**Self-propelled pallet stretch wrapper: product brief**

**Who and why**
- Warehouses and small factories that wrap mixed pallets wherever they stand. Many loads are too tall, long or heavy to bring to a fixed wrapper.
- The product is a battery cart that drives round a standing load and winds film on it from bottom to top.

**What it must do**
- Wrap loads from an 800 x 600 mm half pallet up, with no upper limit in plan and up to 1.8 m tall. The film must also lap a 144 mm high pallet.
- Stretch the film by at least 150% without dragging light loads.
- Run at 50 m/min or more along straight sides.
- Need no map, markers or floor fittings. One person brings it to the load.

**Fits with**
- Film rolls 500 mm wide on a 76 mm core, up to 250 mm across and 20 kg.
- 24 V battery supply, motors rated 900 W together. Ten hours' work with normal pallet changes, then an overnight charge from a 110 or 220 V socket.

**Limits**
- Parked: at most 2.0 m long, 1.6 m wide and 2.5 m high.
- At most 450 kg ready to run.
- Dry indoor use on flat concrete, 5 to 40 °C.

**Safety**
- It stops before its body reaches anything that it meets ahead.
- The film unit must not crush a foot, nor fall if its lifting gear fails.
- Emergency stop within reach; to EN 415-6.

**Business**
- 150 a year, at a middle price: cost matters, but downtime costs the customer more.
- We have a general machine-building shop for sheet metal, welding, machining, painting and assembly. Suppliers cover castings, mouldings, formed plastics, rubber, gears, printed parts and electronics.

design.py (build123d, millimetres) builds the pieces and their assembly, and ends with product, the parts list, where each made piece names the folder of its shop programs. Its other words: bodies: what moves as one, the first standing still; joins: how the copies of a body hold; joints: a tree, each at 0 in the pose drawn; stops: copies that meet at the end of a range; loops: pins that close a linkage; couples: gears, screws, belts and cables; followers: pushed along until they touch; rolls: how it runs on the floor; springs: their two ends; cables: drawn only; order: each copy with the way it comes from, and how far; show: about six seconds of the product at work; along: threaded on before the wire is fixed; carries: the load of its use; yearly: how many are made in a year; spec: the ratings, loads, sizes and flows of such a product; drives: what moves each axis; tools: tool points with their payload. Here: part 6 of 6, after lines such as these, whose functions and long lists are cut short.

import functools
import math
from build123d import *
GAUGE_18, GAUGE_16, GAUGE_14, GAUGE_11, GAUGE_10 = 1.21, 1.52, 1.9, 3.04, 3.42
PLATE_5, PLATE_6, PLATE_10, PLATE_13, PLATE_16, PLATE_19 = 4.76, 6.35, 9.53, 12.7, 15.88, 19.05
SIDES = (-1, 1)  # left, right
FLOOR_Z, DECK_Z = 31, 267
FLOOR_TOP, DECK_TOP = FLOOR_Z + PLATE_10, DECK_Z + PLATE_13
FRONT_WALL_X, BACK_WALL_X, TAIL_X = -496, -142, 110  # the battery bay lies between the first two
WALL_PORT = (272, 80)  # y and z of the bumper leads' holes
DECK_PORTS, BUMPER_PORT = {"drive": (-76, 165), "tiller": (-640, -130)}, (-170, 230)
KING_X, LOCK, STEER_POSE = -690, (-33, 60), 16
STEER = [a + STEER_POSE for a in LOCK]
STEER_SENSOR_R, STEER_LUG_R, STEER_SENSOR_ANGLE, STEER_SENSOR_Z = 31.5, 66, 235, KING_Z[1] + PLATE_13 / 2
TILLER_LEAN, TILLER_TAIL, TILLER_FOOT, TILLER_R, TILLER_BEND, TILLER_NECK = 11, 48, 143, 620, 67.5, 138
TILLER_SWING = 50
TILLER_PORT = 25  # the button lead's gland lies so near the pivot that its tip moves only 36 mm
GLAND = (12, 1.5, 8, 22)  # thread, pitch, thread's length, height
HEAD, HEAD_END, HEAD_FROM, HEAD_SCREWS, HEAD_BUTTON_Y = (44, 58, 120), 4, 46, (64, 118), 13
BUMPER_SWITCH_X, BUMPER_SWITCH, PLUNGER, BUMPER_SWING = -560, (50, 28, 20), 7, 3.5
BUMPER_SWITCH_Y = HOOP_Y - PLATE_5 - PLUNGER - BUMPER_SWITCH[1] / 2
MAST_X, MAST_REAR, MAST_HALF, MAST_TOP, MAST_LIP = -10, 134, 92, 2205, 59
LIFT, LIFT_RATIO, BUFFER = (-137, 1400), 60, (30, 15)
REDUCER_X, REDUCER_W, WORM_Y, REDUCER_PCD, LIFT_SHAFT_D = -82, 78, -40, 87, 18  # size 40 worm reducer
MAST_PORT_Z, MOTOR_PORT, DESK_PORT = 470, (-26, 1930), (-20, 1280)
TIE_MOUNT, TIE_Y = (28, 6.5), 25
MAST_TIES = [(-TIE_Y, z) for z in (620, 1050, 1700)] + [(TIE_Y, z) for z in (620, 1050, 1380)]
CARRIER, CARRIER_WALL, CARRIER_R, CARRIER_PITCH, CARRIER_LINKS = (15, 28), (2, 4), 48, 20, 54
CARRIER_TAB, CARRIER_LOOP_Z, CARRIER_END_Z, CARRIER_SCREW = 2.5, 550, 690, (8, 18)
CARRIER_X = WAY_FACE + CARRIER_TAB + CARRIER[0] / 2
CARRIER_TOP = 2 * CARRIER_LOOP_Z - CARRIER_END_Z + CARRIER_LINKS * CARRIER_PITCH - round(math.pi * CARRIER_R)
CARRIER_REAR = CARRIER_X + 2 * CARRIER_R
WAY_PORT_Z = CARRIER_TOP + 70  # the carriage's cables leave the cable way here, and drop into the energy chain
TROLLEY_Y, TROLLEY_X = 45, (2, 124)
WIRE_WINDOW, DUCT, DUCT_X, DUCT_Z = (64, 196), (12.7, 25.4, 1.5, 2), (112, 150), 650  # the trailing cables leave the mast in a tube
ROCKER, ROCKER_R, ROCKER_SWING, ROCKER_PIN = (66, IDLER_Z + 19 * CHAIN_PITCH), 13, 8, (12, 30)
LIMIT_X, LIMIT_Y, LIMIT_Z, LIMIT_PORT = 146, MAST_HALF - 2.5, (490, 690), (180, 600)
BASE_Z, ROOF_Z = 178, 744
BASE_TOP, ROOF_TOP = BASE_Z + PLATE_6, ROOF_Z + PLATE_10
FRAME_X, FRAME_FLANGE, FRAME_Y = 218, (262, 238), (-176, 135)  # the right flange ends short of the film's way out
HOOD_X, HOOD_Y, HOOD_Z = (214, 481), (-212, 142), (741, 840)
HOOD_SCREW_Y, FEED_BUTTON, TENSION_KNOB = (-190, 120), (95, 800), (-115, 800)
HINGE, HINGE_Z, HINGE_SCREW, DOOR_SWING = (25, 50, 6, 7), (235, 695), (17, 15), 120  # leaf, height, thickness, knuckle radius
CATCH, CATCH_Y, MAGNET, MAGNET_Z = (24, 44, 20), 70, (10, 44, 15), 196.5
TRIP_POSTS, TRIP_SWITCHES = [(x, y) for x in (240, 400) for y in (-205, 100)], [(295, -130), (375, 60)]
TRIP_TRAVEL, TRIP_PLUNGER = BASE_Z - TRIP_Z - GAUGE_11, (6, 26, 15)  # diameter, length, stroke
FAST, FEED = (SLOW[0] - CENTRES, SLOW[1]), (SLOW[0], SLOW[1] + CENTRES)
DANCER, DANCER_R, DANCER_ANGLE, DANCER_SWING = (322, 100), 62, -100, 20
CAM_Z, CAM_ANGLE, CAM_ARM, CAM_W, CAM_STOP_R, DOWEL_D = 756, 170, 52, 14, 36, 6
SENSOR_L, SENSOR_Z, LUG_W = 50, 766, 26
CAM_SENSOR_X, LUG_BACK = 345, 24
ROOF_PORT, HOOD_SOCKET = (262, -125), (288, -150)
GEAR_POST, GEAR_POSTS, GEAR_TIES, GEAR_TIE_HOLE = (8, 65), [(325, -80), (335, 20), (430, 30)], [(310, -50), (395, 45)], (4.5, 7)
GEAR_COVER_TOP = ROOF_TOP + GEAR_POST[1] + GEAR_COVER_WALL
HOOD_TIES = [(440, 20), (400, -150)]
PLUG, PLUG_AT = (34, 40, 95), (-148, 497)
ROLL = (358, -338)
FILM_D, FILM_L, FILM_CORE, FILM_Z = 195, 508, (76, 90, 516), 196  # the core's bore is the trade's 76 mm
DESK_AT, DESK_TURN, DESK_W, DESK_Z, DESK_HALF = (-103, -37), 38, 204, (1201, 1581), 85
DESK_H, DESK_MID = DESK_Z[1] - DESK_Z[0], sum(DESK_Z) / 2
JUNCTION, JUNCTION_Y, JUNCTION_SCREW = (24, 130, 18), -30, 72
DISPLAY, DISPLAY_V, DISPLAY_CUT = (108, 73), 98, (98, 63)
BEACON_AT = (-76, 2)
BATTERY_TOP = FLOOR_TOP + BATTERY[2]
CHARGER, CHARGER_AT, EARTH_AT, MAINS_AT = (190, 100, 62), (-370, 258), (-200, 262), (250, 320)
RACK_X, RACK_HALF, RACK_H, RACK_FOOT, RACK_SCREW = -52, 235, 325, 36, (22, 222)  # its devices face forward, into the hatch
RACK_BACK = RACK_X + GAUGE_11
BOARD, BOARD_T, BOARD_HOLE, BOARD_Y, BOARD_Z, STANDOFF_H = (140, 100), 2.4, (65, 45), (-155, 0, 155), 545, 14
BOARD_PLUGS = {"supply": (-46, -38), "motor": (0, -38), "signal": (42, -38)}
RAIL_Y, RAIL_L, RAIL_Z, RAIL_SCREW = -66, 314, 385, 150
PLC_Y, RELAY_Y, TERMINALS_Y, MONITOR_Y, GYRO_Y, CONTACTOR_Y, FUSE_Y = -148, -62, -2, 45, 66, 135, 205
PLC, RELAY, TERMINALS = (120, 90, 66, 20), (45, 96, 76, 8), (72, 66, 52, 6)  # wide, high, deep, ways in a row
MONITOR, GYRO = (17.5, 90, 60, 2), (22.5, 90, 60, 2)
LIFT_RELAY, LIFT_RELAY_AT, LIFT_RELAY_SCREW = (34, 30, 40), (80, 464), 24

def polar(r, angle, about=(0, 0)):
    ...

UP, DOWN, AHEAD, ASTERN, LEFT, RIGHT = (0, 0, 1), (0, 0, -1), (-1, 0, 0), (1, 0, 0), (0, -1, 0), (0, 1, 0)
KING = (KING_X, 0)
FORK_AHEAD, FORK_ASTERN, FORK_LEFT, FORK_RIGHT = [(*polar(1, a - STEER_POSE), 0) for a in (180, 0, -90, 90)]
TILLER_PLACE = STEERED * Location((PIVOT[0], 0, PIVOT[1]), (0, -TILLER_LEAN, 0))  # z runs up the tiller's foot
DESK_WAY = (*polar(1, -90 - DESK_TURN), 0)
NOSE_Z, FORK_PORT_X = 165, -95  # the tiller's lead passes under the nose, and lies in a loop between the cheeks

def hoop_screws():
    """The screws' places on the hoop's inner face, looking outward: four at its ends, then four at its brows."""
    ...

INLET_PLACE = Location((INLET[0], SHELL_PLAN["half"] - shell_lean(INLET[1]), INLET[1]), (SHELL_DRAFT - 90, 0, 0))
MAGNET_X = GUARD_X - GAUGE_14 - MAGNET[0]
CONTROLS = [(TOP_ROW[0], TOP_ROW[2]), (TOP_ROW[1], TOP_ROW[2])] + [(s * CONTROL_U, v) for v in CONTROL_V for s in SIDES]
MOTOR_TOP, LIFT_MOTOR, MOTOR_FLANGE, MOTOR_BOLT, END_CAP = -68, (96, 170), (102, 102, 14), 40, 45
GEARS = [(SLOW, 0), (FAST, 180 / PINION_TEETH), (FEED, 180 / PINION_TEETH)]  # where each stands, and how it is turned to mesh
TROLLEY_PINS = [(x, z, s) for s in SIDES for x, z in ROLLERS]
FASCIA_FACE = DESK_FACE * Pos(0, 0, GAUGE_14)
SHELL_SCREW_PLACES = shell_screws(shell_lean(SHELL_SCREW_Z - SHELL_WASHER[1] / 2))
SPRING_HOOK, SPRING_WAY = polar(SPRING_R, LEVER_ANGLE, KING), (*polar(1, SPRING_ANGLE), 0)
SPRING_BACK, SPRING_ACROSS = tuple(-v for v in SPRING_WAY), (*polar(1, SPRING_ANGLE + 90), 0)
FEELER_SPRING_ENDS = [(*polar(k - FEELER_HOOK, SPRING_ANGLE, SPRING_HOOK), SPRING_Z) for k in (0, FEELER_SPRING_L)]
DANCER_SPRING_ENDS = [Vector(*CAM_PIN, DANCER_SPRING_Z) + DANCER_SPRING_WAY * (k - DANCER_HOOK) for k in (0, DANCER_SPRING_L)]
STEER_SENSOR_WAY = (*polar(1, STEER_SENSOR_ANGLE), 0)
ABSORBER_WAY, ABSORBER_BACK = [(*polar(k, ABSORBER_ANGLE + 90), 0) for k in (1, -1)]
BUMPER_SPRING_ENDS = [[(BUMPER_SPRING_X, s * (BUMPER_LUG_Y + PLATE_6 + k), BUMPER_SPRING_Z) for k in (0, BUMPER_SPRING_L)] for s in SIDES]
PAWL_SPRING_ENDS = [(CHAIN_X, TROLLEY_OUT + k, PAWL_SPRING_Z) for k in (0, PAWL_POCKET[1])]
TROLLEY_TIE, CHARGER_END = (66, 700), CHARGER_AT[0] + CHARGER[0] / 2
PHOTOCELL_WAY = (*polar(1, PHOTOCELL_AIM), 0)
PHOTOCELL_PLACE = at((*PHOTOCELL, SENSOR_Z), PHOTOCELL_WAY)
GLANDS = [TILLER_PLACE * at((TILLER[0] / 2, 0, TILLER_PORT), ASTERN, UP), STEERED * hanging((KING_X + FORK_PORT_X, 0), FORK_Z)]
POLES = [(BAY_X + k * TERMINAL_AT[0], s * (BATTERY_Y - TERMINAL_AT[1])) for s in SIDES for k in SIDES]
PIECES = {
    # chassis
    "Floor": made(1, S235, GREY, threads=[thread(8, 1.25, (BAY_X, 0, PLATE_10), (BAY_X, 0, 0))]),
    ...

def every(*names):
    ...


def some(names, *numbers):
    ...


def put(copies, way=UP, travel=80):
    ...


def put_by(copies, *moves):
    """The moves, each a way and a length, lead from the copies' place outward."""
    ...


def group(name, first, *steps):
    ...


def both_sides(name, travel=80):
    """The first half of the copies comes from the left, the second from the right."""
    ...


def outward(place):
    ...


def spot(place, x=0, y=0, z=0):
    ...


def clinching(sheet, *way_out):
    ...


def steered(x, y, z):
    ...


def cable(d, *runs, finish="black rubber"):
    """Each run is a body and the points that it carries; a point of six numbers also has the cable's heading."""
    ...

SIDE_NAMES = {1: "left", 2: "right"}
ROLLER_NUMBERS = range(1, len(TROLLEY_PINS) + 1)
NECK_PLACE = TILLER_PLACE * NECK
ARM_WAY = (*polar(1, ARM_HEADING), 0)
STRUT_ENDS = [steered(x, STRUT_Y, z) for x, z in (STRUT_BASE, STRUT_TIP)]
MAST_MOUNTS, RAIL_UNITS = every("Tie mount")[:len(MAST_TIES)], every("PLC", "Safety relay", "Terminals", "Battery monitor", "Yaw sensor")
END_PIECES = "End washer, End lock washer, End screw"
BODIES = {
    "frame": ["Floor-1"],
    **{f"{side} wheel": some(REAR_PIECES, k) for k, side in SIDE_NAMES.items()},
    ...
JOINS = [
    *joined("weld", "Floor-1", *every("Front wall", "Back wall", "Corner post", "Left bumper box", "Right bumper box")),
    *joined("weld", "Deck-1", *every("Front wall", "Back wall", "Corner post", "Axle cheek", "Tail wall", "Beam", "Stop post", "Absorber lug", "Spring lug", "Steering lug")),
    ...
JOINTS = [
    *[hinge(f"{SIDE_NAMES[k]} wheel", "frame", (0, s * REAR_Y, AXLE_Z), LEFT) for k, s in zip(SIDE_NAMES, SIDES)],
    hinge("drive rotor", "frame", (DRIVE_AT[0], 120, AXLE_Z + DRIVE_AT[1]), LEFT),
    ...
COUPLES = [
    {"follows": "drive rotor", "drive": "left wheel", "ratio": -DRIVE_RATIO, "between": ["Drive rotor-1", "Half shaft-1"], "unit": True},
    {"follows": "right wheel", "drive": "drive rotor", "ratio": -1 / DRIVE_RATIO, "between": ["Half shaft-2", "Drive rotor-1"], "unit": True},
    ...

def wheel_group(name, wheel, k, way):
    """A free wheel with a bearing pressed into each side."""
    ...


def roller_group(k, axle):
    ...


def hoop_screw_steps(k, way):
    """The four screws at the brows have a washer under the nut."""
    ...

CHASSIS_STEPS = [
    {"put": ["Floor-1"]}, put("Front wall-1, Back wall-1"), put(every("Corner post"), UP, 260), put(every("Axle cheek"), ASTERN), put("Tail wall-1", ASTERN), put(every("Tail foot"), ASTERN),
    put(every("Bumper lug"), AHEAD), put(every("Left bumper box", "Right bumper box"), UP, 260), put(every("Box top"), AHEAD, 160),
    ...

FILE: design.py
STEERING_STEPS = [
    group("kingpin housing", "Kingpin housing-1", put(some("Kingpin cup, Kingpin cone", 1), DOWN), put(some("Kingpin cup, Kingpin cone", 2))),
    put("@kingpin housing", UP, 160), put(every("Housing screw"), UP, 160),
    group("feeler arm", "Arm root-1", put(every("Arm sleeve")), put("Arm crank-1", ARM_WAY), put("Arm tip-1", ARM_WAY), put("Arm clamp-1", ARM_WAY)),
    group("tiller rest", "Tiller rest-1", put("Rest nut-1", FORK_ASTERN)), group("clamp screw", "Clamp screw-1", put("Clamp nut-1", tuple(-v for v in ARM_WAY))),
    wheel_group("left front wheel", "Front rim-1, Front tyre-1", 1, FORK_LEFT), wheel_group("right front wheel", "Front rim-2, Front tyre-2", 2, FORK_RIGHT),
    wheel_group("feeler wheel", "Feeler rim-1, Feeler tyre-1", 3, DOWN),
    group("feeler", "Feeler spindle-1", put("@feeler wheel", DOWN, 100), put("Axle washer-3", DOWN), put("Axle bolt-3", DOWN)),
    group("steering", "Fork plate-1", put("Kingpin-1"), put(every("Fork cheek"), DOWN), put("Fork nose-1", FORK_AHEAD), put("Stop bar-1", FORK_LEFT, 120), put("Front axle-1", FORK_LEFT, 260),
          put("Cable gland-2", DOWN, 200), put("@tiller rest", FORK_AHEAD),
          put("Strut tube-1, Strut rod-1", FORK_LEFT, 140), put("Strut screw-1", FORK_LEFT, 140),
          *[put(name, way) for k, way in ((1, FORK_LEFT), (2, FORK_RIGHT)) for name in (f"@{SIDE_NAMES[k]} front wheel", f"Axle washer-{k}", f"Axle bolt-{k}")]),
    put("Absorber body-1, Absorber rod-1", ABSORBER_WAY), put("Absorber nut-1", ABSORBER_BACK),
    put("@steering", DOWN, 450), put("Steering lever-1"), put("Kingpin washer-1"), put("Kingpin nut-1"), put("Kingpin nut-2"),
    put("Spring sleeve-1"), put("Spring washer-1"), put("Spring bolt-1"), put(every("Stop sleeve")), put("Steering sensor-1", STEER_SENSOR_WAY), put("Sensor nut-7", STEER_SENSOR_WAY),
    group("eyebolt", "Eyebolt-1", put("Eyebolt nut-2", SPRING_WAY)), put("@eyebolt", SPRING_BACK), put("Feeler spring-1"), put("Eyebolt nut-1", SPRING_WAY),
    *[group(f"{side} bumper hinge", f"Bumper knuckle-{k}", put(f"Bumper leaf-{k}", way)) for (k, side), way in zip(SIDE_NAMES.items(), (RIGHT, LEFT))],
    group("bumper", "Bumper strip-1", put("Bumper rubber-1", AHEAD, 700), put("@left bumper hinge", ASTERN), put("@right bumper hinge", ASTERN),
          *[step for k, way in enumerate(map(outward, hoop_screws())) for step in hoop_screw_steps(k + 1, way)]),
    put_by("@bumper", (AHEAD, 135), (DOWN, 260)), put(every("Bumper pin"), DOWN, 220), put(every("Bumper clip"), AHEAD, 30),
    *[put_by(f"Bumper spring-{k}", (AHEAD, 25), (way, 70), (DOWN, 200)) for k, way in ((1, RIGHT), (2, LEFT))],
    *[put_by(f"Bumper guide screw-{k}", (way, 70), (DOWN, 200)) for k, way in ((1, RIGHT), (2, LEFT))],
    put("@feeler arm", ARM_WAY, 300), put(every("Arm bolt"), DOWN, 200), put_by(every("Arm nut"), (UP, 20), (AHEAD, 200)), put("@feeler", DOWN, 450), put("@clamp screw", ARM_WAY),
]

MAST_STEPS = [
    group("tensioner", "Tensioner-1", put("Idler pin-1", ASTERN), put("Idler-1, Idler ring-1", ASTERN), put("Idler clip-1", LEFT)),
    *[group(f"trolley roller {k}", f"Trolley roller-{k}", put(some("Roller bearing inner, Roller bearing outer", k), (0, s, 0))) for k, (_, _, s) in zip(ROLLER_NUMBERS, TROLLEY_PINS)],
    group("rocker", "Catch pawl-1", put("Chain anchor-1", AHEAD), put("Chain anchor-2", ASTERN), put("Pawl spring-1", LEFT)),
    group("trolley", "Trolley mount-1", put(every("Trolley side"), AHEAD, 240), put("Tie bar-1"), put("Chain bracket-1", RIGHT), put("Cable duct-1", LEFT), *both_sides("Roller pin"),
          put("@rocker", RIGHT), put(every("Anchor shim"), RIGHT), put("Anchor screw-1", ASTERN, 60), put("Anchor nut-1", AHEAD),
          put_by("Energy chain end-1", (ASTERN, 10), (UP, 140)), put_by(every("Carrier end screw"), (ASTERN, 20), (UP, 140)), put("Tie mount-7", AHEAD, 140),
          *[put(f"@trolley roller {k}", (0, s, 0)) for k, (_, _, s) in zip(ROLLER_NUMBERS, TROLLEY_PINS)],
          *[put_by(f"Roller clip-{k}", (AHEAD, 2), ((0, s, 0), 60)) for k, (_, _, s) in zip(ROLLER_NUMBERS, TROLLEY_PINS)],
          *both_sides("Pad shim"), *both_sides("Side pad"), *both_sides("Pad washer"), *both_sides("Pad screw"),
          put(every("Limit sensor"), LEFT), put(some("Sensor nut", 1, 2), LEFT), put("Small grommet-3", LEFT),
          *[put_by(copy, (way, 12), (LEFT, 60)) for copy, way in zip(every("Duct grommet"), (AHEAD, ASTERN))]),
    group("mast cap", "Mast cap-1", put(some("Buffer", 2, 4), DOWN)),
    group("lift shaft", "Lift shaft-1", put("Reducer key-1, Sprocket key-1", RIGHT), put("Sprocket-1", ASTERN), *[put(name, ASTERN) for name in some(END_PIECES, 2)]),
    group("desk", "Desk wrap-1", *clinching("Desk wrap-1", (UP, 400)), put("Desk back-1", ASTERN), put("Desk top-1"), put("Desk bottom-1", DOWN),
          put("Beacon base-1"), put("Beacon lens-1"), put("Control nut-9", DOWN, 40)),
    group("fascia", "Fascia-1", put("Stop collar-1", DESK_WAY), put(every("Charge lamp", "Power switch", "Speed knob", "Push button", "Reset button", "Stop button"), DESK_WAY),
          put(some("Control nut", *range(1, len(CONTROLS) + 1)), tuple(-v for v in DESK_WAY)), put("Display-1, Screen-1", DESK_WAY)),
    group("mast", "Mast foot-1", put("Mast-1"), put("Strip lug-1", ASTERN), put("Jack lug-1", ASTERN, 160), put("Catch ladder-1", UP, 1850),
          *clinching("Mast-1", (UP, 2000)), put(every("Way post"), AHEAD), put(some("Buffer", 1, 3), UP, 2000),
          put("@tensioner", ASTERN, 160), put(every("Tensioner washer"), AHEAD), put(every("Tensioner bolt"), AHEAD), put_by("Jack screw-1", (UP, 50), (ASTERN, 160)),
          put("Large grommet-3, Mast grommet-1", AHEAD), put(every("Reducer case", "Reducer cover", "Reducer plate", "Reducer plug", "Worm wheel", "Lift stator", "Lift rotor", "Lift brake"), AHEAD),
          put(every("Lift motor screw"), DOWN, 260), put(every("Reducer bolt"), ASTERN, 160),
          put("@lift shaft", ASTERN, 280), *[put(name, AHEAD) for name in some(END_PIECES, 1)], put(MAST_MOUNTS, ASTERN, 160),
          put("Cable way-1", ASTERN, 160), put(every("Way screw") + ["Mast grommet-3"], ASTERN, 160),
          put("@trolley", UP, 1850), {"put": ["Chain-1"], "in_place": "threaded"},
          *[put_by(copy, (ASTERN, 40), (LEFT, 20), (ASTERN, 160)) for copy in every("Chain link", "Link spacer", "Link washer", "Link screw")],
          {"put": ["Energy chain-1"], "in_place": "threaded"}, put(every("Carrier screw"), ASTERN, 160),
          put("Cover strip-1", UP, 1950), put(some("Strip screw", 1, 3), ASTERN),
          put("@mast cap"), *both_sides("Mast screw"), put(some("Strip screw", 2, 4), ASTERN), put(every("Limit flag"), LEFT), put(every("Flag screw"), LEFT),
          put("@desk", AHEAD), put(every("Desk screw"), AHEAD, 200), put("Desk grommet-1", AHEAD, 30), put("Junction strip-1", AHEAD, 200), put(every("Junction screw"), AHEAD, 200),
          put("@fascia", DESK_WAY, 120), put(every("Fascia screw"), DESK_WAY)),
    put("@mast", UP, 150), put(every("Foot washer"), UP, 150), put(every("Foot bolt"), UP, 150),
]

ELECTRIC_STEPS = [
    put(every("Battery"), UP, 400), put(every("Pole bolt"), UP, 160), put("Strap rod-1", UP, 400), put("Battery strap-1", UP, 200), put("Strap nut-1", UP, 160),
    put("Charger-1, Mains plug-1", UP, 150), put(every("Charger screw"), UP, 150), *[put(name, UP, 150) for name in every("Earth lock washer", "Earth lug", "Earth screw")],
    group("rack", "Rack-1", *clinching("Rack-1"), put(every("Standoff", "Heat block") + ["Mast grommet-2"], AHEAD), put(every("Heat screw"), ASTERN), put(every("Heat pad"), AHEAD),
          put(every("Speed board", "Rail", "Contactor", "Fuse", "Lift relay"), AHEAD), put(every("Board screw", "Device screw"), AHEAD), put(RAIL_UNITS, AHEAD)),
    put("@rack", UP, 300), put(every("Rack screw"), UP, 60),
]

CARRIAGE_STEPS = [
    *[group(name, f"Stretch core-{k}", {"put": [f"Stretch cover-{k}"], "in_place": "wound"},  # raw rubber is wrapped on, then vulcanised
            put(f"Upper journal-{k}"), put(some("Lower bearing inner, Lower bearing outer", k), DOWN))
      for k, name in ((1, "slow roller"), (2, "fast roller"))],
    *[group(f"flange bearing {k}", f"Flange housing-{k}", put(some("Upper bearing inner, Upper bearing outer", k))) for k in (1, 2)],
    group("trip plate", "Trip plate-1", put(every("Trip post"), DOWN)),
    roller_group(1, "Guide axle-1"), roller_group(2, "Guide axle-2"), roller_group(3, "Dancer axle-1"),
    group("dancer", "Dancer shaft-1", put("Dancer arm-1", DOWN), put("Dancer arm-2"), put("@guide roller 3", AHEAD), put("Guide screw-5", DOWN), put("Guide screw-6")),
    group("roof", "Carriage roof-1", put(every("Sensor lug")), put("Dancer bush-2", DOWN), put("Large grommet-4, Hood socket-1"), put(every("Cam stop")),
          put(every("Feed gearhead", "Feed output", "Feed stator", "Feed rotor"), DOWN, 100), put(every("Motor screw"))),
    group("cam pin", "Cam pin-1", put("Post nut-1", DOWN)), group("spring post", "Spring post-1", put("Post nut-2", DOWN)),
    group("hood", "Hood-1", put("Feed button-1, Tension knob-1", ASTERN), put(some("Control nut", 10, 12), AHEAD), put(some("Tie mount", 8, 9), DOWN, 120)),
    group("door", "Guard door-1", *clinching("Guard door-1", (UP, 600)), put(some("Fixed leaf, Moving leaf", 1), ASTERN), put(some("Fixed leaf, Moving leaf", 2), ASTERN),
          put(every("Door screw"), ASTERN), put("Door magnet-1", AHEAD), put(every("Magnet screw"), ASTERN)),
    group("carriage", "Carriage base-1", put("Carriage frame-1"), put(every("Frame doubler", "Frame ledge"), ASTERN), put(every("Guard post", "Lower journal")), put("Dancer bush-1"),
          *clinching("Carriage frame-1", (ASTERN, 60)), *clinching("Guard post-1", (UP, 600)),
          put("Socket-1, Plug-1", AHEAD), put(every("Socket screw"), ASTERN, 40),
          put("Door catch-1"), put(every("Catch screw")), put(every("Pillar"), UP, 600), put(every("Pillar foot screw"), DOWN),
          *[put(some("Trip switch, Trip plunger", k)) for k in (1, 2)], put(some("Sensor nut", 5, 6)),
          *[put(name, UP, 640) for name in ("@slow roller", "@fast roller", "@guide roller 1", "@dancer")], put("@guide roller 2", RIGHT), put(some("Guide screw", 1, 3), DOWN),
          put("Thrust disc-1"), put("Roll spindle-1", UP, 700), put("Spindle screw-1", DOWN), put("@trip plate", DOWN),
          *[step for name in ("Trip washer", "Trip screw") for step in (put_by(some(name, 1, 2), (UP, 30), (ASTERN, 25), (UP, 600)), put(some(name, 3, 4), UP, 600))],
          put("@roof", UP, 320), put(some("Guide screw", 2, 4) + every("Pillar screw", "Ledge screw")),
          put("@flange bearing 1"), put("@flange bearing 2"), put(every("Flange washer")), put(every("Flange screw")), put(every("Gear spacer")),
          *[put_by(f"Gear key-{k + 1}", ((*polar(1, turn), 0), 8), (UP, 60)) for k, (_, turn) in enumerate(GEARS)],
          put("Dancer cam-1"), put("Cross pin-1", (*polar(1, CAM_ANGLE - 90), 0)), put("@cam pin"), put("@spring post"), put("Dancer spring-1"),
          put("Cam sensor-1", ASTERN, 120), put_by("Sensor nut-3", (ASTERN, 26), (UP, 60)), put("Photocell-1", PHOTOCELL_WAY), put("Sensor nut-4", PHOTOCELL_WAY),
          put("Gear wheel-1"), put(every("Pinion")), *[put(name) for name in some(END_PIECES, 3, 4, 5)], put(every("Gear post")), put("Gear cover-1"), put(every("Gear cover screw")), put("Hood plug-1"),
          put("@hood", UP, 120), put(some("Hood screw", 1, 2), AHEAD), put(some("Hood screw", 3, 4), ASTERN), put("Side cover-1", LEFT), put(every("Cover screw"), LEFT),
          put("@door", ASTERN, 140), put(every("Post screw"), ASTERN),
          put("Lower cone-1", UP, 700), put("Spindle collar-1", UP, 700),
          put("Collar screw-1", ASTERN, 140), put("Upper cone-1", UP, 300), put("Axle washer-4", UP, 300), put("Cone screw-1", UP, 300)),
    put("@carriage", ASTERN), put(every("Mount bolt"), AHEAD, 40),
]

CLOSING_STEPS = [
    *both_sides("Side panel"), *both_sides("Panel screw"),
    group("shell", "Shell-1", put("Inlet-1", outward(INLET_PLACE)), put("Control nut-11", tuple(-v for v in outward(INLET_PLACE)))),
    *[put(f"Shell pad-{k + 1}", way, 40) for k, (_, way) in enumerate(SHELL_SCREW_PLACES)], put_by("@shell", (UP, 350), (AHEAD, 1200)),
    *[put(copy, way, 40) for k, (_, way) in enumerate(SHELL_SCREW_PLACES) for copy in some("Shell washer, Shell screw", k + 1)],
    put_by("Lid-1", (UP, 150), (AHEAD, 1200)), put("Lid keeper-1", UP, 200), put(every("Keeper screw"), AHEAD, 40),
    group("tiller", "Tiller-1", put("Tiller sleeve-1, Grip-1", FORK_LEFT), put("Grip-2", FORK_RIGHT), put("Tiller lug-1", FORK_AHEAD),
          put("Switch head-1", outward(NECK_PLACE), 140),
          put(every("Head screw"), tuple(Plane(NECK_PLACE).x_dir)), put(every("Tiller button"), outward(NECK_PLACE)),
          put("Cable gland-1", tuple(Plane(TILLER_PLACE).x_dir))),
    put_by("@tiller", (FORK_AHEAD, 120), (UP, 900)), put("Pivot bolt-1", FORK_LEFT), put("Pivot nut-1", FORK_RIGHT, 40), put("Tail screw-1", FORK_LEFT),
    put("Film core-1, Film-1", UP, 700),
]

# Supply: two 12 V 100 Ah batteries in series give 24 V. 10 mm2 leads pass the 60 A fuse to the contactor. The motors are rated 900 W together; a wrap draws
#   about 450 W, and with pallets to change the mean is 190 W, so 1.9 kWh last ten hours.
# Charger: mains and earth from the inlet by a plug, and an earth lead on to its own screw in the deck; 24 V 15 A over a 20 A fuse in the terminals, ahead of the contactor.
#   Its status contact goes to the PLC, which blinks the charge lamp while it charges and lights it when the batteries are full.
# Control rail: 24 V 5 A from ahead of the contactor, through the 5 A fuse and the power switch, to the PLC, safety relay, battery monitor, display and sensors.
# Battery monitor: the display shows its reading. With 20% left no new wrap starts; with 10% left its contact has the PLC stop all three motors.
# Power rail: 24 V 60 A behind the contactor, over the terminals and 4 mm2 pairs to three speed boards. Each is a full bridge that drives and brakes its motor within
#   the current set on its trimmer, and cuts out at 95 C; the PLC gives it way and speed, and reads its current. It stops all three if one lies over its motor's
#   rated current for 10 s, or at its limit for 2 s: a film jam, or a cart that pushes against its load.
#   Right board: 40 A fuse, 40 A limit, traction motor, 400 W, down through the deck. At the limit it loses 12 W hot, and its switches reach 75 C in air at 40 C.
#   Middle board: 20 A fuse, 19 A limit, lift motor, 250 W, by the lift relay and up the cable way. The relay, at rest, parts the motor from the board and shorts it.
#     The board's brake output, 24 V 0.6 A, opens the lift's brake only while it drives, and dies with the contactor. The brake's two cores run in the motor's lead.
#   Left board: 20 A fuse, 26 A limit, film motor, 250 W, by the energy chain and two 40 A poles of plug and socket.
# Stop circuit: emergency stop, both bumper switches, door contact, both trip switches and charger interlock go to inputs of the safety relay. Its four contacts cut
#   the coils of contactor and lift relay; the boards' enable inputs; the 24 V 0.8 A brake, fed from the control rail; and the feed of the PLC's "ahead" and "down" outputs.
#   It latches: it closes again only when the reset button is pressed and let go, and the contactor's mirror contact has closed. Its status output clears the PLC's
#   cycle and outputs, so a reset moves nothing until the start button is pressed.
# Backing off: while a bumper switch or trip switch is still open, the fourth contact stays open, and the other three close only as long as a button is held:
#   after a reset the tiller's reverse button, which backs the cart off what it has met; or the reset button, which raises the carriage off a foot.
# Trip plate: a switch opens within 3.7 mm and the shorted motor stops in 4.6, of the plate's 12.6 mm of travel, whatever the board does.
# Speeds: the drive is good for 90 m/min, but the PLC holds it to what the bumper can stop. That trips in 30 mm, relay and brake take 0.05 s, and the tyres give 2.8 m/s2.
#   Wrapping: 65 m/min running straight (0.29 m of the hoop's 0.35), falling evenly to 40 m/min at 15 degrees of steering and beyond (0.17 m of the 0.22 m that lie
#   between hoop and tiller on the lock, 0.15 of the 0.16 m to the fork plate).
#   Tiller: 25 m/min both ways, only while a button is held and with the carriage on its lower limit. It stops in 0.08 m, and turns at 0.05 g on the left lock.
# Start: beyond 25 degrees of right steer the feeler lies behind the kingpin, and can't yield to a push from the side. So a wrap starts only if the steering sensor
#   shows 15 degrees or less, that is with the feeler set against the load.
# Wraps are counted by the yaw sensor, 360 degrees each, whatever the load's size.
# PLC inputs: start and stop buttons by the junction strip; both tiller buttons by the tiller lead; limit switches;
#   the safety relay's status, the charger's status and the monitor's contact.
#   Analogue, 10 of 12: both speed knobs, tension knob, cam sensor, the three boards' currents, steering sensor, yaw sensor and battery monitor.
# PLC outputs: the boards; the brake, ahead of the safety relay's contact; beacon, charge lamp and display by the junction strip.
# Heat and battery gas leave by the gap round the mast; air comes in through the battery bay. No lead crosses the bay but the batteries' own.
POLE_TOP, LOOM_X, RISER_X, BAY_SIDE, LOOP_Y = BATTERY_TOP + 11, -136, 4.5, 212, 4


def terminal(size, middle, way, row):
    """A terminal in the lower (-1) or upper (1) row of a unit on the rail, entered from the front."""
    wide, high, deep, ways = size
    return RACK_X - deep + 18, middle + (way - (ways - 1) / 2) * wide / ways, RAIL_Z + row * (high / 2 - 8), *ASTERN


plc, relay, busbar, monitor, gyro = [functools.partial(terminal, *pair) for pair in ((PLC, PLC_Y), (RELAY, RELAY_Y), (TERMINALS, TERMINALS_Y), (MONITOR, MONITOR_Y), (GYRO, GYRO_Y))]


def lift_relay(y, z):
    return RACK_X - LIFT_RELAY[2], LIFT_RELAY_AT[0] + y, LIFT_RELAY_AT[1] + z, *ASTERN


def board_plug(k, plug):
    return RACK_BACK - STANDOFF_H - BOARD_T - 10, BOARD_Y[k] - BOARD_PLUGS[plug][0], BOARD_Z + BOARD_PLUGS[plug][1], *ASTERN


def leaving(point):
    return (*point[:3], *(-v for v in point[3:]))


def jumper(d, a, b, x=LOOM_X, finish="black rubber"):
    """A lead on the rack that stands out to x between two terminals."""
    return cable(d, ("frame", leaving(a), (x, (a[1] + b[1]) / 2, (a[2] + b[2]) / 2), b), finish=finish)


def from_below(end, drop=0):
    """The last stretch of a lead that runs along the foot of the rack."""
    return (LOOM_X + 4, end[1], end[2] - 22 - drop), end


def into_mast(y, riser):
    """Through the rack and the mast's front wall, and up the cable way."""
    z, r = MAST_PORT_Z - 6, 32
    return (RACK_X, y, z, *ASTERN), (RISER_X - r, y, z, *ASTERN), (RISER_X, y, z + r, *UP), (RISER_X, riser, MAST_TIES[0][1], *UP)


def out_of_mast(y, port, r):
    """From the cable way forward through a port, in a bend of radius r."""
    return (RISER_X, y, port[1] + 6 - r, *UP), (RISER_X - r, y, port[1] + 6, *AHEAD)


def to_desk(y, riser):
    return *into_mast(y, riser), (RISER_X, riser, MAST_TIES[1][1], *UP), *out_of_mast(riser, DESK_PORT, 30)


def junction(way, column):
    return MAST_X - GAUGE_14 - JUNCTION[2], JUNCTION_Y + column * JUNCTION[0] / 4, DESK_MID + (way - 5.5) * JUNCTION[1] / 12, *ASTERN


def bumper_lead(s, end):
    x, y = BUMPER_PORT
    return cable(5, ("frame", (BUMPER_SWITCH_X + BUMPER_SWITCH[0] / 2, s * BUMPER_SWITCH_Y, FLOOR_TOP + 10, *ASTERN), (FRONT_WALL_X + 5, s * WALL_PORT[0], WALL_PORT[1], *ASTERN),
                     (-240, s * 250, 130), (x, s * y, DECK_TOP, *UP), (-142, s * BAY_SIDE, 312), (LOOM_X, s * 150, 312), (LOOM_X, end[1] + s * 30, 312), *from_below(end)))


def charger_lead(d, y, z, end, finish="black rubber"):
    return cable(d, ("frame", (CHARGER_END, y, z, *ASTERN), (-200, y - 14, z), (-140, y - 36, z - 2), (-118, 140, z - 2), (-124, end[1] + 40, z), *from_below(end)), finish=finish)


def past_the_bay(y, end):
    """Along the deck on the left of the batteries, to the PLC."""
    return (-580, 22 - y, DECK_TOP + 6), (-480, -y, DECK_TOP + 3), (-220, -y, DECK_TOP + 3), (-150, 12 - y, 296), *from_below(end)


def tiller_bow(angle, y):
    return spot(TILLER_PLACE, TILLER_R * (1 - math.cos(math.radians(angle))), y, TILLER_FOOT + TILLER_R * math.sin(math.radians(angle)))


def through_gland(k, a, b):
    return [(*spot(GLANDS[k], z=z), *(math.copysign(1, b - a) * v for v in outward(GLANDS[k]))) for z in (a, b)]


FUSE_STUDS = [(RACK_X - 36, FUSE_Y, RAIL_Z + s * 30, *ASTERN) for s in SIDES]
CONTACTOR_STUDS = [(RACK_X - 70, CONTACTOR_Y + s * 14, RAIL_Z + 16, *ASTERN) for s in SIDES]
PLUG_TOP = (FRAME_X - 30, PLUG_AT[0], PLUG_AT[1] + PLUG[2] / 2 + 18)

BUTTON_TAIL = HEAD_FROM + HEAD[2] - 20
PANEL_TAILS = [(*spot(FASCIA_FACE, u, v, -40), *(-c for c in DESK_WAY)) for u, v in CONTROLS]
DRIVE_PORT, HOOD_TIE_Z = DECK_PORTS["drive"], HOOD_Z[1] - GAUGE_16 - TIE_MOUNT[1] - 1.5


def from_socket(y, z):
    return (FRAME_X, PLUG_AT[0] + y, PLUG_AT[1] + z, *ASTERN), (FRAME_X + 24, PLUG_AT[0] + 1.5 * y, PLUG_AT[1] + 3 * z + math.copysign(24, z))


def sensor_lead(s, *points):
    """Through the roof, and over the gear cover, tied down twice."""
    x, y = ROOF_PORT
    return cable(4, ("carriage", *from_socket(2.5 * s, 5), (x, y + 2.5 * s, 700, *UP), (x, y + 2.5 * s, ROOF_TOP + 30, *UP), (x + 20, y + 34 + 3 * s, GEAR_COVER_TOP + 3),
                     *[(*polar(2 * s, 135, tie), GEAR_COVER_TOP + 2, *polar(1, 48), 0) for tie in GEAR_TIES], *points))


def hood_lead(s, control, *points):
    """Along the hood's ceiling and down in a loop beside the gear cover, so that the hood lifts 120 mm before its plug is drawn."""
    x, y = HOOD_SOCKET
    return cable(3, ("carriage", (HOOD_X[1] - 40, *control, *AHEAD), *points, (*polar(1.6 * s, 135, HOOD_TIES[1]), HOOD_TIE_Z), (375, y - 32 + 1.6 * s, 800),
                     (345, y - 42 + 1.6 * s, 766), (312, y - 40 + 1.6 * s, 790), (x + 5, y - 18 + s, 828), (x + 1.6 * s, y, ROOF_TOP + 47, *DOWN)))


def floor_lead(y, *points):
    """Down the frame and along the base, under the film and between the stretch rollers."""
    z = BASE_TOP + 3
    return cable(4, ("carriage", *from_socket(y, -7), (236, -132 + y, 225), (280, -106 + y, z, *polar(1, 15), 0), (338 - y, -85 + y, z, *polar(1, 45), 0), (350 - y, -20, z, *RIGHT), *points))


def trailing(d, s, port, riser, *start):
    """Up the cable way, back down and out of it, through the energy chain and the duct, and out to the plug."""
    y, z, duct_y, turn = 5 * s, DUCT_Z - 4 * s, -TROLLEY_Y - PLATE_10 / 2, WAY_PORT_Z + 110
    beside = (TROLLEY_TIE[0] - 4 * s, TIE_MOUNT[1] + 4 - TROLLEY_Y, TROLLEY_TIE[1] + 15, *DOWN)
    return cable(d, ("frame", *start, *into_mast(port, riser), (RISER_X, riser, MAST_TIES[-1][1], *UP), (RISER_X, riser, turn, *UP), (RISER_X, LOOP_Y, turn + riser - LOOP_Y, *LEFT),
                     (RISER_X, 2 * LOOP_Y - riser, turn, *DOWN), (1, y, WAY_PORT_Z + 36, *DOWN), (CARRIER_X, y, WAY_PORT_Z - 30, *DOWN), (CARRIER_X, y, CARRIER_TOP, *DOWN)),
                 ("carriage", (CARRIER_X, y, CARRIER_LOOP_Z, *DOWN), (CARRIER_X + CARRIER_R, y, CARRIER_LOOP_Z - CARRIER_R, *ASTERN), (CARRIER_REAR, y, CARRIER_LOOP_Z, *UP),
                  (CARRIER_REAR, y, CARRIER_END_Z + 30, *UP), (92, y - 16, 752 + y), beside, (80 - y, -38, z + 10), (DUCT_X[0], duct_y, z, *ASTERN), (DUCT_X[1], duct_y, z, *ASTERN),
                  (180 - y, -75, z + 10), (188 - y, -122, z + 10), (PLUG_TOP[0] - 4 * s, *PLUG_TOP[1:], *DOWN)))


CABLES = [
    cable(7, ("frame", (*POLES[0], POLE_TOP, *UP), (POLES[0][0], 0, POLE_TOP + 40), (*POLES[2], POLE_TOP, *DOWN))),
    cable(7, ("frame", (*POLES[3], POLE_TOP, *UP), (-160, 75, 322), (LOOM_X, 165, 338), FUSE_STUDS[0]), finish="red rubber"),
    jumper(7, FUSE_STUDS[1], CONTACTOR_STUDS[1], -143, "red rubber"),
    cable(7, ("frame", leaving(CONTACTOR_STUDS[0]), (-152, 78, 406), (-122, *busbar(5, 1)[1:]), busbar(5, 1)), finish="red rubber"),
    cable(7, ("frame", (*POLES[1], POLE_TOP, *UP), (-160, -34, 332), busbar(0, -1))),
    cable(7, ("frame", (*spot(INLET_PLACE, z=-40), *LEFT), (-208, 266, 310), (CHARGER_END + 32, *MAINS_AT, *AHEAD))),
    cable(3, ("frame", (CHARGER_END, 274, DECK_TOP + 12, *ASTERN), (EARTH_AT[0] - 18, EARTH_AT[1], DECK_TOP + 2.7, *ASTERN)), finish="#8fb02a rubber"),
    charger_lead(5, 226, 300, busbar(3, -1), "red rubber"), charger_lead(5, 226, 292, busbar(2, -1)),
    charger_lead(4, 214, 306, relay(5, -1)), charger_lead(3, 214, 297, plc(15, -1)),  # interlock, status
    jumper(3, FUSE_STUDS[1], busbar(4, -1), -145, "red rubber"), jumper(4, busbar(1, -1), plc(19, -1), -142), jumper(4, busbar(1, 1), relay(7, 1), -136),
    jumper(3, busbar(5, -1), monitor(1, -1), -122), jumper(3, monitor(0, -1), plc(12, -1), -146), jumper(3, gyro(0, -1), plc(10, -1), -149),
    jumper(3, relay(0, 1), plc(16, 1), -126),  # the relay's status
    jumper(4, relay(1, 1), plc(14, 1), -132),  # the brake's output, and the feed of "ahead" and "down"
    jumper(3, plc(4, 1), relay(5, 1), -146),  # the carriage cable's cores from the door contact and the trip switches
    jumper(3, plc(4, -1), relay(1, -1), -140),  # the tiller lead's core from the reverse button
    cable(4, ("frame", leaving(relay(6, 1)), (LOOM_X, 0, 440), (-116, CONTACTOR_Y - 30, 444), (RACK_X - 30, CONTACTOR_Y, RAIL_Z + 32, *DOWN))),
    jumper(3, relay(6, 1), lift_relay(0, -10), -130),
    *[jumper(8, busbar(k + 2, 1), board_plug(k, "supply"), -124) for k in range(3)],
    *[jumper(4, plc(10 + k, 1), board_plug(k, "signal"), -140) for k in range(3)],
    *[jumper(3, relay(2, 1), board_plug(k, "signal"), -132) for k in range(3)],
    cable(8, ("frame", leaving(board_plug(2, "motor")), (-118, 168, 465), (-98, 174, 390), (-86, 170, 335), (DRIVE_PORT[0], DRIVE_PORT[1] - 5, DECK_TOP, *DOWN),
              (DRIVE_PORT[0], DRIVE_PORT[1] - 5, 251, *DOWN))),
    cable(4, ("frame", leaving(relay(7, -1)), (-126, -20, 326), (-96, 60, 318), (-80, 145, 312), (DRIVE_PORT[0] - 4, DRIVE_PORT[1] + 5, DECK_Z + 6, *DOWN), (-92, 192, 250), (-95, 215, 230))),
    bumper_lead(-1, relay(0, -1)), bumper_lead(1, relay(3, -1)),
    cable(4, ("frame", (*polar(STEER_SENSOR_R + SENSOR_L, STEER_SENSOR_ANGLE, KING), STEER_SENSOR_Z, *STEER_SENSOR_WAY), (-742, -112, 318), (-680, -175, DECK_TOP + 6),
              *past_the_bay(BAY_SIDE + 4, plc(1, -1)))),
    jumper(8, board_plug(1, "motor"), lift_relay(9, 6), -128),
    cable(8, ("frame", leaving(lift_relay(-9, 6)), (-124, 30, 474), *into_mast(-27, -35), *[(RISER_X, -35, z, *UP) for _, z in MAST_TIES[1:3]],
              *out_of_mast(MOTOR_PORT[0], MOTOR_PORT, 24), (*polar(LIFT_MOTOR[0] / 2, 17, (REDUCER_X, WORM_Y)), MOTOR_PORT[1] + 6, *AHEAD))),
    cable(10, ("frame", leaving(plc(8, 1)), (LOOM_X, -110, 448), (-110, -35, 462), *to_desk(-17, -25), (-58, -12, DESK_MID - 77, *UP), junction(1, 1))),
    cable(5, ("frame", leaving(relay(3, 1)), (-132, -45, 445), (-95, -12, 462), *to_desk(-9, -17), leaving(PANEL_TAILS[5]))),  # emergency stop
    cable(4, ("frame", leaving(relay(4, 1)), (-130, -38, 443), (-95, -5, 458), *to_desk(-3.5, -12), leaving(PANEL_TAILS[7]))),  # reset button
    *[cable(3, ("frame", tail, junction(way, -1))) for tail, way in zip(PANEL_TAILS[:5] + PANEL_TAILS[6:7], (11, 10, 7, 6, 3, 1))],
    cable(5, ("frame", (*spot(FASCIA_FACE, 0, DISPLAY_V, -32), *(-c for c in DESK_WAY)), junction(9, 1))),
    cable(3, ("frame", (*BEACON_AT, DESK_Z[1] - 16, *DOWN), junction(11, 1))),
    trailing(8, 1, 14, TIE_Y + 1, leaving(board_plug(0, "motor")), (-112, -120, 490), (-112, -20, 480)),
    trailing(7, -1, 23, TIE_Y + 9, leaving(plc(4, 1)), (-140, -130, 460), (-122, -5, 466)),
    *[cable(4, ("carriage", (LIMIT_X, SENSOR_L - LIMIT_Y, z, *RIGHT), (165, -20, (z + LIMIT_PORT[1]) / 2), (LIMIT_PORT[0], -TROLLEY_Y - 4, LIMIT_PORT[1] + s * 3, *LEFT),
                (182, -120, 605), (PLUG_TOP[0], PLUG_TOP[1] + s * 5, PLUG_TOP[2], *DOWN))) for z, s in zip(LIMIT_Z, SIDES)],
    cable(4, ("carriage", *from_socket(-7, 5), (270, -154, 640), (*HOOD_SOCKET, ROOF_Z, *UP))),
    hood_lead(-1, TENSION_KNOB, (424, -124, 814)), hood_lead(1, FEED_BUTTON, (428, 86, 816), (434, 58, HOOD_TIE_Z), (*HOOD_TIES[0], HOOD_TIE_Z, *LEFT), (425, -100, HOOD_TIE_Z)),
    sensor_lead(-1, (436, 54, GEAR_COVER_TOP + 2), (466, 64, 790), (*spot(PHOTOCELL_PLACE, z=-SENSOR_L), *PHOTOCELL_WAY)),
    sensor_lead(1, (414, 76, GEAR_COVER_TOP + 2), (424, 96, 800), (CAM_SENSOR_X + SENSOR_L, DANCER[1], SENSOR_Z, *AHEAD)),
    cable(7, ("carriage", *from_socket(7, 0), (262, -112, 580), (262, -100, 700), (290, -95, 735), (345, -80, 735), (350, -10, 735), (350, 20, 705), (*polar(40, 212, FEED), 660))),
    floor_lead(0, (385, 35, BASE_TOP + 4), (MAGNET_X - CATCH[0], CATCH_Y, BASE_TOP + 8, *ASTERN)),
    floor_lead(5, (348, 20, 200), (358, 44, 252), (*TRIP_SWITCHES[1], BASE_Z + SENSOR_L, *DOWN)),
    cable(4, ("carriage", *from_socket(-5, -7), (270, -140, 320), (*TRIP_SWITCHES[0], BASE_Z + SENSOR_L, *DOWN))),
    cable(2.5, ("tiller", *[spot(NECK_PLACE, x, k * HEAD_BUTTON_Y, BUTTON_TAIL - drop) for x, k, drop in ((0, 1, 0), (4, 0, 12), (0, -1, 0))])),  # on to the second button
    # Both glands grip the tiller's lead. 150 mm of it lie between them, where the gap is 78 mm with the tiller up and 92 mm with it down.
    cable(4, ("tiller", spot(NECK_PLACE, 0, -HEAD_BUTTON_Y, BUTTON_TAIL), spot(NECK_PLACE, -3, 0, TILLER_NECK - 20), *[tiller_bow(a, 0) for a in range(60, -1, -10)],
              (*spot(TILLER_PLACE, -7.5, 0, TILLER_PORT + 12), *-Plane(TILLER_PLACE).z_dir), *through_gland(0, -GLAND[2], GLAND[3])),
          ("steering", *[steered(KING_X + FORK_PORT_X + x, 0, z) for x, z in ((-5, 116), (26, 121), (37, 140), (21, 157))], *through_gland(1, GLAND[3], -PLATE_10)),
          ("frame", *[(*polar(r, a, KING), 245) for r, a in ((115, 225), (190, 265), (185, 285))],
           (*DECK_PORTS["tiller"], DECK_Z + 4, *UP), (-622, -152, 304), *past_the_bay(BAY_SIDE - 4, plc(4, -1)))),
]

product = {
    "name": "Self-propelled pallet stretch wrapper",
    "yearly": 150,
    "pieces": {name: entry if "bought" in entry else {"folder": name.lower().replace(" ", "_"), **entry} for name, (_, entry) in PIECES.items()},
    "bodies": BODIES,
    "joins": JOINS,
    "joints": JOINTS,
    "couples": COUPLES,
    "stops": [{"joint": "steering", "at": end, "between": ["Steering lever-1", stop]} for end, stop in zip(STEER, ("Absorber body-1", "Stop sleeve-1"))]
             + [{"joint": "lift", "at": LIFT[k], "between": ["Trolley side-1", f"Buffer-{k + 1}"]} for k in (0, 1)]
             + [{"joint": f"{side} bumper hinge", "at": end, "between": [f"Bumper leaf-{k}", f"Leaf stop-{2 * k - (end > 0)}"]} for k, side in SIDE_NAMES.items() for end in (0, BUMPER_SWING)]
             + [{"joint": "tiller", "at": 0, "between": ["Tiller-1", "Tiller rest-1"]}, {"joint": "tiller", "at": TILLER_SWING, "between": ["Tiller-1", "Stop bar-1"]},
                {"joint": "dancer", "at": 0, "between": ["Dancer cam-1", "Cam stop-1"]}, {"joint": "dancer", "at": DANCER_SWING, "between": ["Dancer cam-1", "Cam stop-2"]},
                {"joint": "fall catch", "at": 0, "between": ["Catch pawl-1", "Trolley side-2"]}, {"joint": "fall catch", "at": ROCKER_SWING, "between": ["Catch pawl-1", "Mast-1"]},
                {"joint": "trip plate", "at": 0, "between": ["Trip washer-1", "Carriage base-1"]}, {"joint": "trip plate", "at": TRIP_TRAVEL, "between": ["Trip plate-1", "Carriage base-1"]},
                {"joint": "door", "at": 0, "between": ["Door magnet-1", "Door catch-1"]}, {"joint": "door", "at": DOOR_SWING, "between": ["Moving leaf-1", "Fixed leaf-1"]}],
    "followers": [{"joint": f"{side} plunger", "between": some("Switch plunger, Bumper leaf", k), "toward": -1} for k, side in SIDE_NAMES.items()]
                 + [{"joint": f"trip plunger {k}", "between": [f"Trip plunger-{k}", "Trip plate-1"], "toward": -1} for k in (1, 2)]
                 + [{"joint": "absorber", "between": ["Absorber rod-1", "Steering lever-1"], "toward": -1}],
    "loops": [{"between": ["strut rod", "tiller"], "at": list(STRUT_ENDS[1]), "axis": list(FORK_LEFT)}],
    "rolls": {"along": list(AHEAD), "driven_by": "left wheel",
              "wheels": [[f"{side}{kind} wheel", f"{tyre} tyre-{k}"] for kind, tyre in (("", "Rear"), (" front", "Front")) for k, side in SIDE_NAMES.items()]},
    "springs": [{"copy": "Feeler spring-1", "from": ["steering", list(FEELER_SPRING_ENDS[0])], "to": ["frame", list(FEELER_SPRING_ENDS[1])]},
                {"copy": "Dancer spring-1", "from": ["dancer", list(DANCER_SPRING_ENDS[0])], "to": ["carriage", list(DANCER_SPRING_ENDS[1])]},
                {"copy": "Pawl spring-1", "from": ["carriage", list(PAWL_SPRING_ENDS[0])], "to": ["fall catch", list(PAWL_SPRING_ENDS[1])]},
                *[{"copy": f"Bumper spring-{k}", "from": ["frame", list(a)], "to": [f"{side} bumper hinge", list(b)]} for (k, side), (a, b) in zip(SIDE_NAMES.items(), BUMPER_SPRING_ENDS)]],
    # Traction: 1.27 Nm x 26 x 0.85, and the board's 40 A limit at peak; it is for both rear wheels together though listed on the left one
    # Lift: the reducer's 36 Nm on the sprocket's 30.5 mm radius, and 19 A at peak; the PLC holds it to 5 m/min. Film feed: 1.33 Nm x 5 x 0.9, and 26 A at peak.
    "drives": [{"joint": "left wheel", "by": ["Drive stator-1", "Drive rotor-1"], "rated": 28, "peak": 53, "speed": 690, "brake": True},
               {"joint": "lift", "by": ["Lift stator-1", "Lift rotor-1"], "rated": 1180, "peak": 1750, "speed": 95, "brake": True},
               {"joint": "film feed", "by": ["Feed stator-1", "Feed rotor-1"], "rated": 6, "peak": 12, "speed": 2160}],
    "tools": [{"on": "Roll spindle-1", "at": [*ROLL, FILM_Z + FILM_CORE[2] / 2], "payload_kg": 20}],
    "cables": CABLES,
    "order": CHASSIS_STEPS + STEERING_STEPS + MAST_STEPS + ELECTRIC_STEPS + CARRIAGE_STEPS + CLOSING_STEPS,
    "show": [{"move": {"tiller": 35, "steering": STEER_POSE, "left wheel": 180}, "seconds": 1}, {"move": {"tiller": 0}, "seconds": 0.6},
             {"move": {"left wheel": 720, "lift": LIFT[1], "film feed": -1800, "film roll": 220, "dancer": 12, "feeler wheel": -420}, "seconds": 3, "steady": True},
             {"move": {"steering": STEER[0] + 2, "left wheel": 1080, "lift": 0, "film feed": -3000, "film roll": 360, "dancer": 0, "feeler wheel": -700}, "seconds": 2.2, "steady": True}],
    "carries": [{"on": ["Lower cone-1"], "newtons": 200}],
    "spec": {"grams": 400000, "volts": 24, "watts": 900, "run_hours": 10},
}
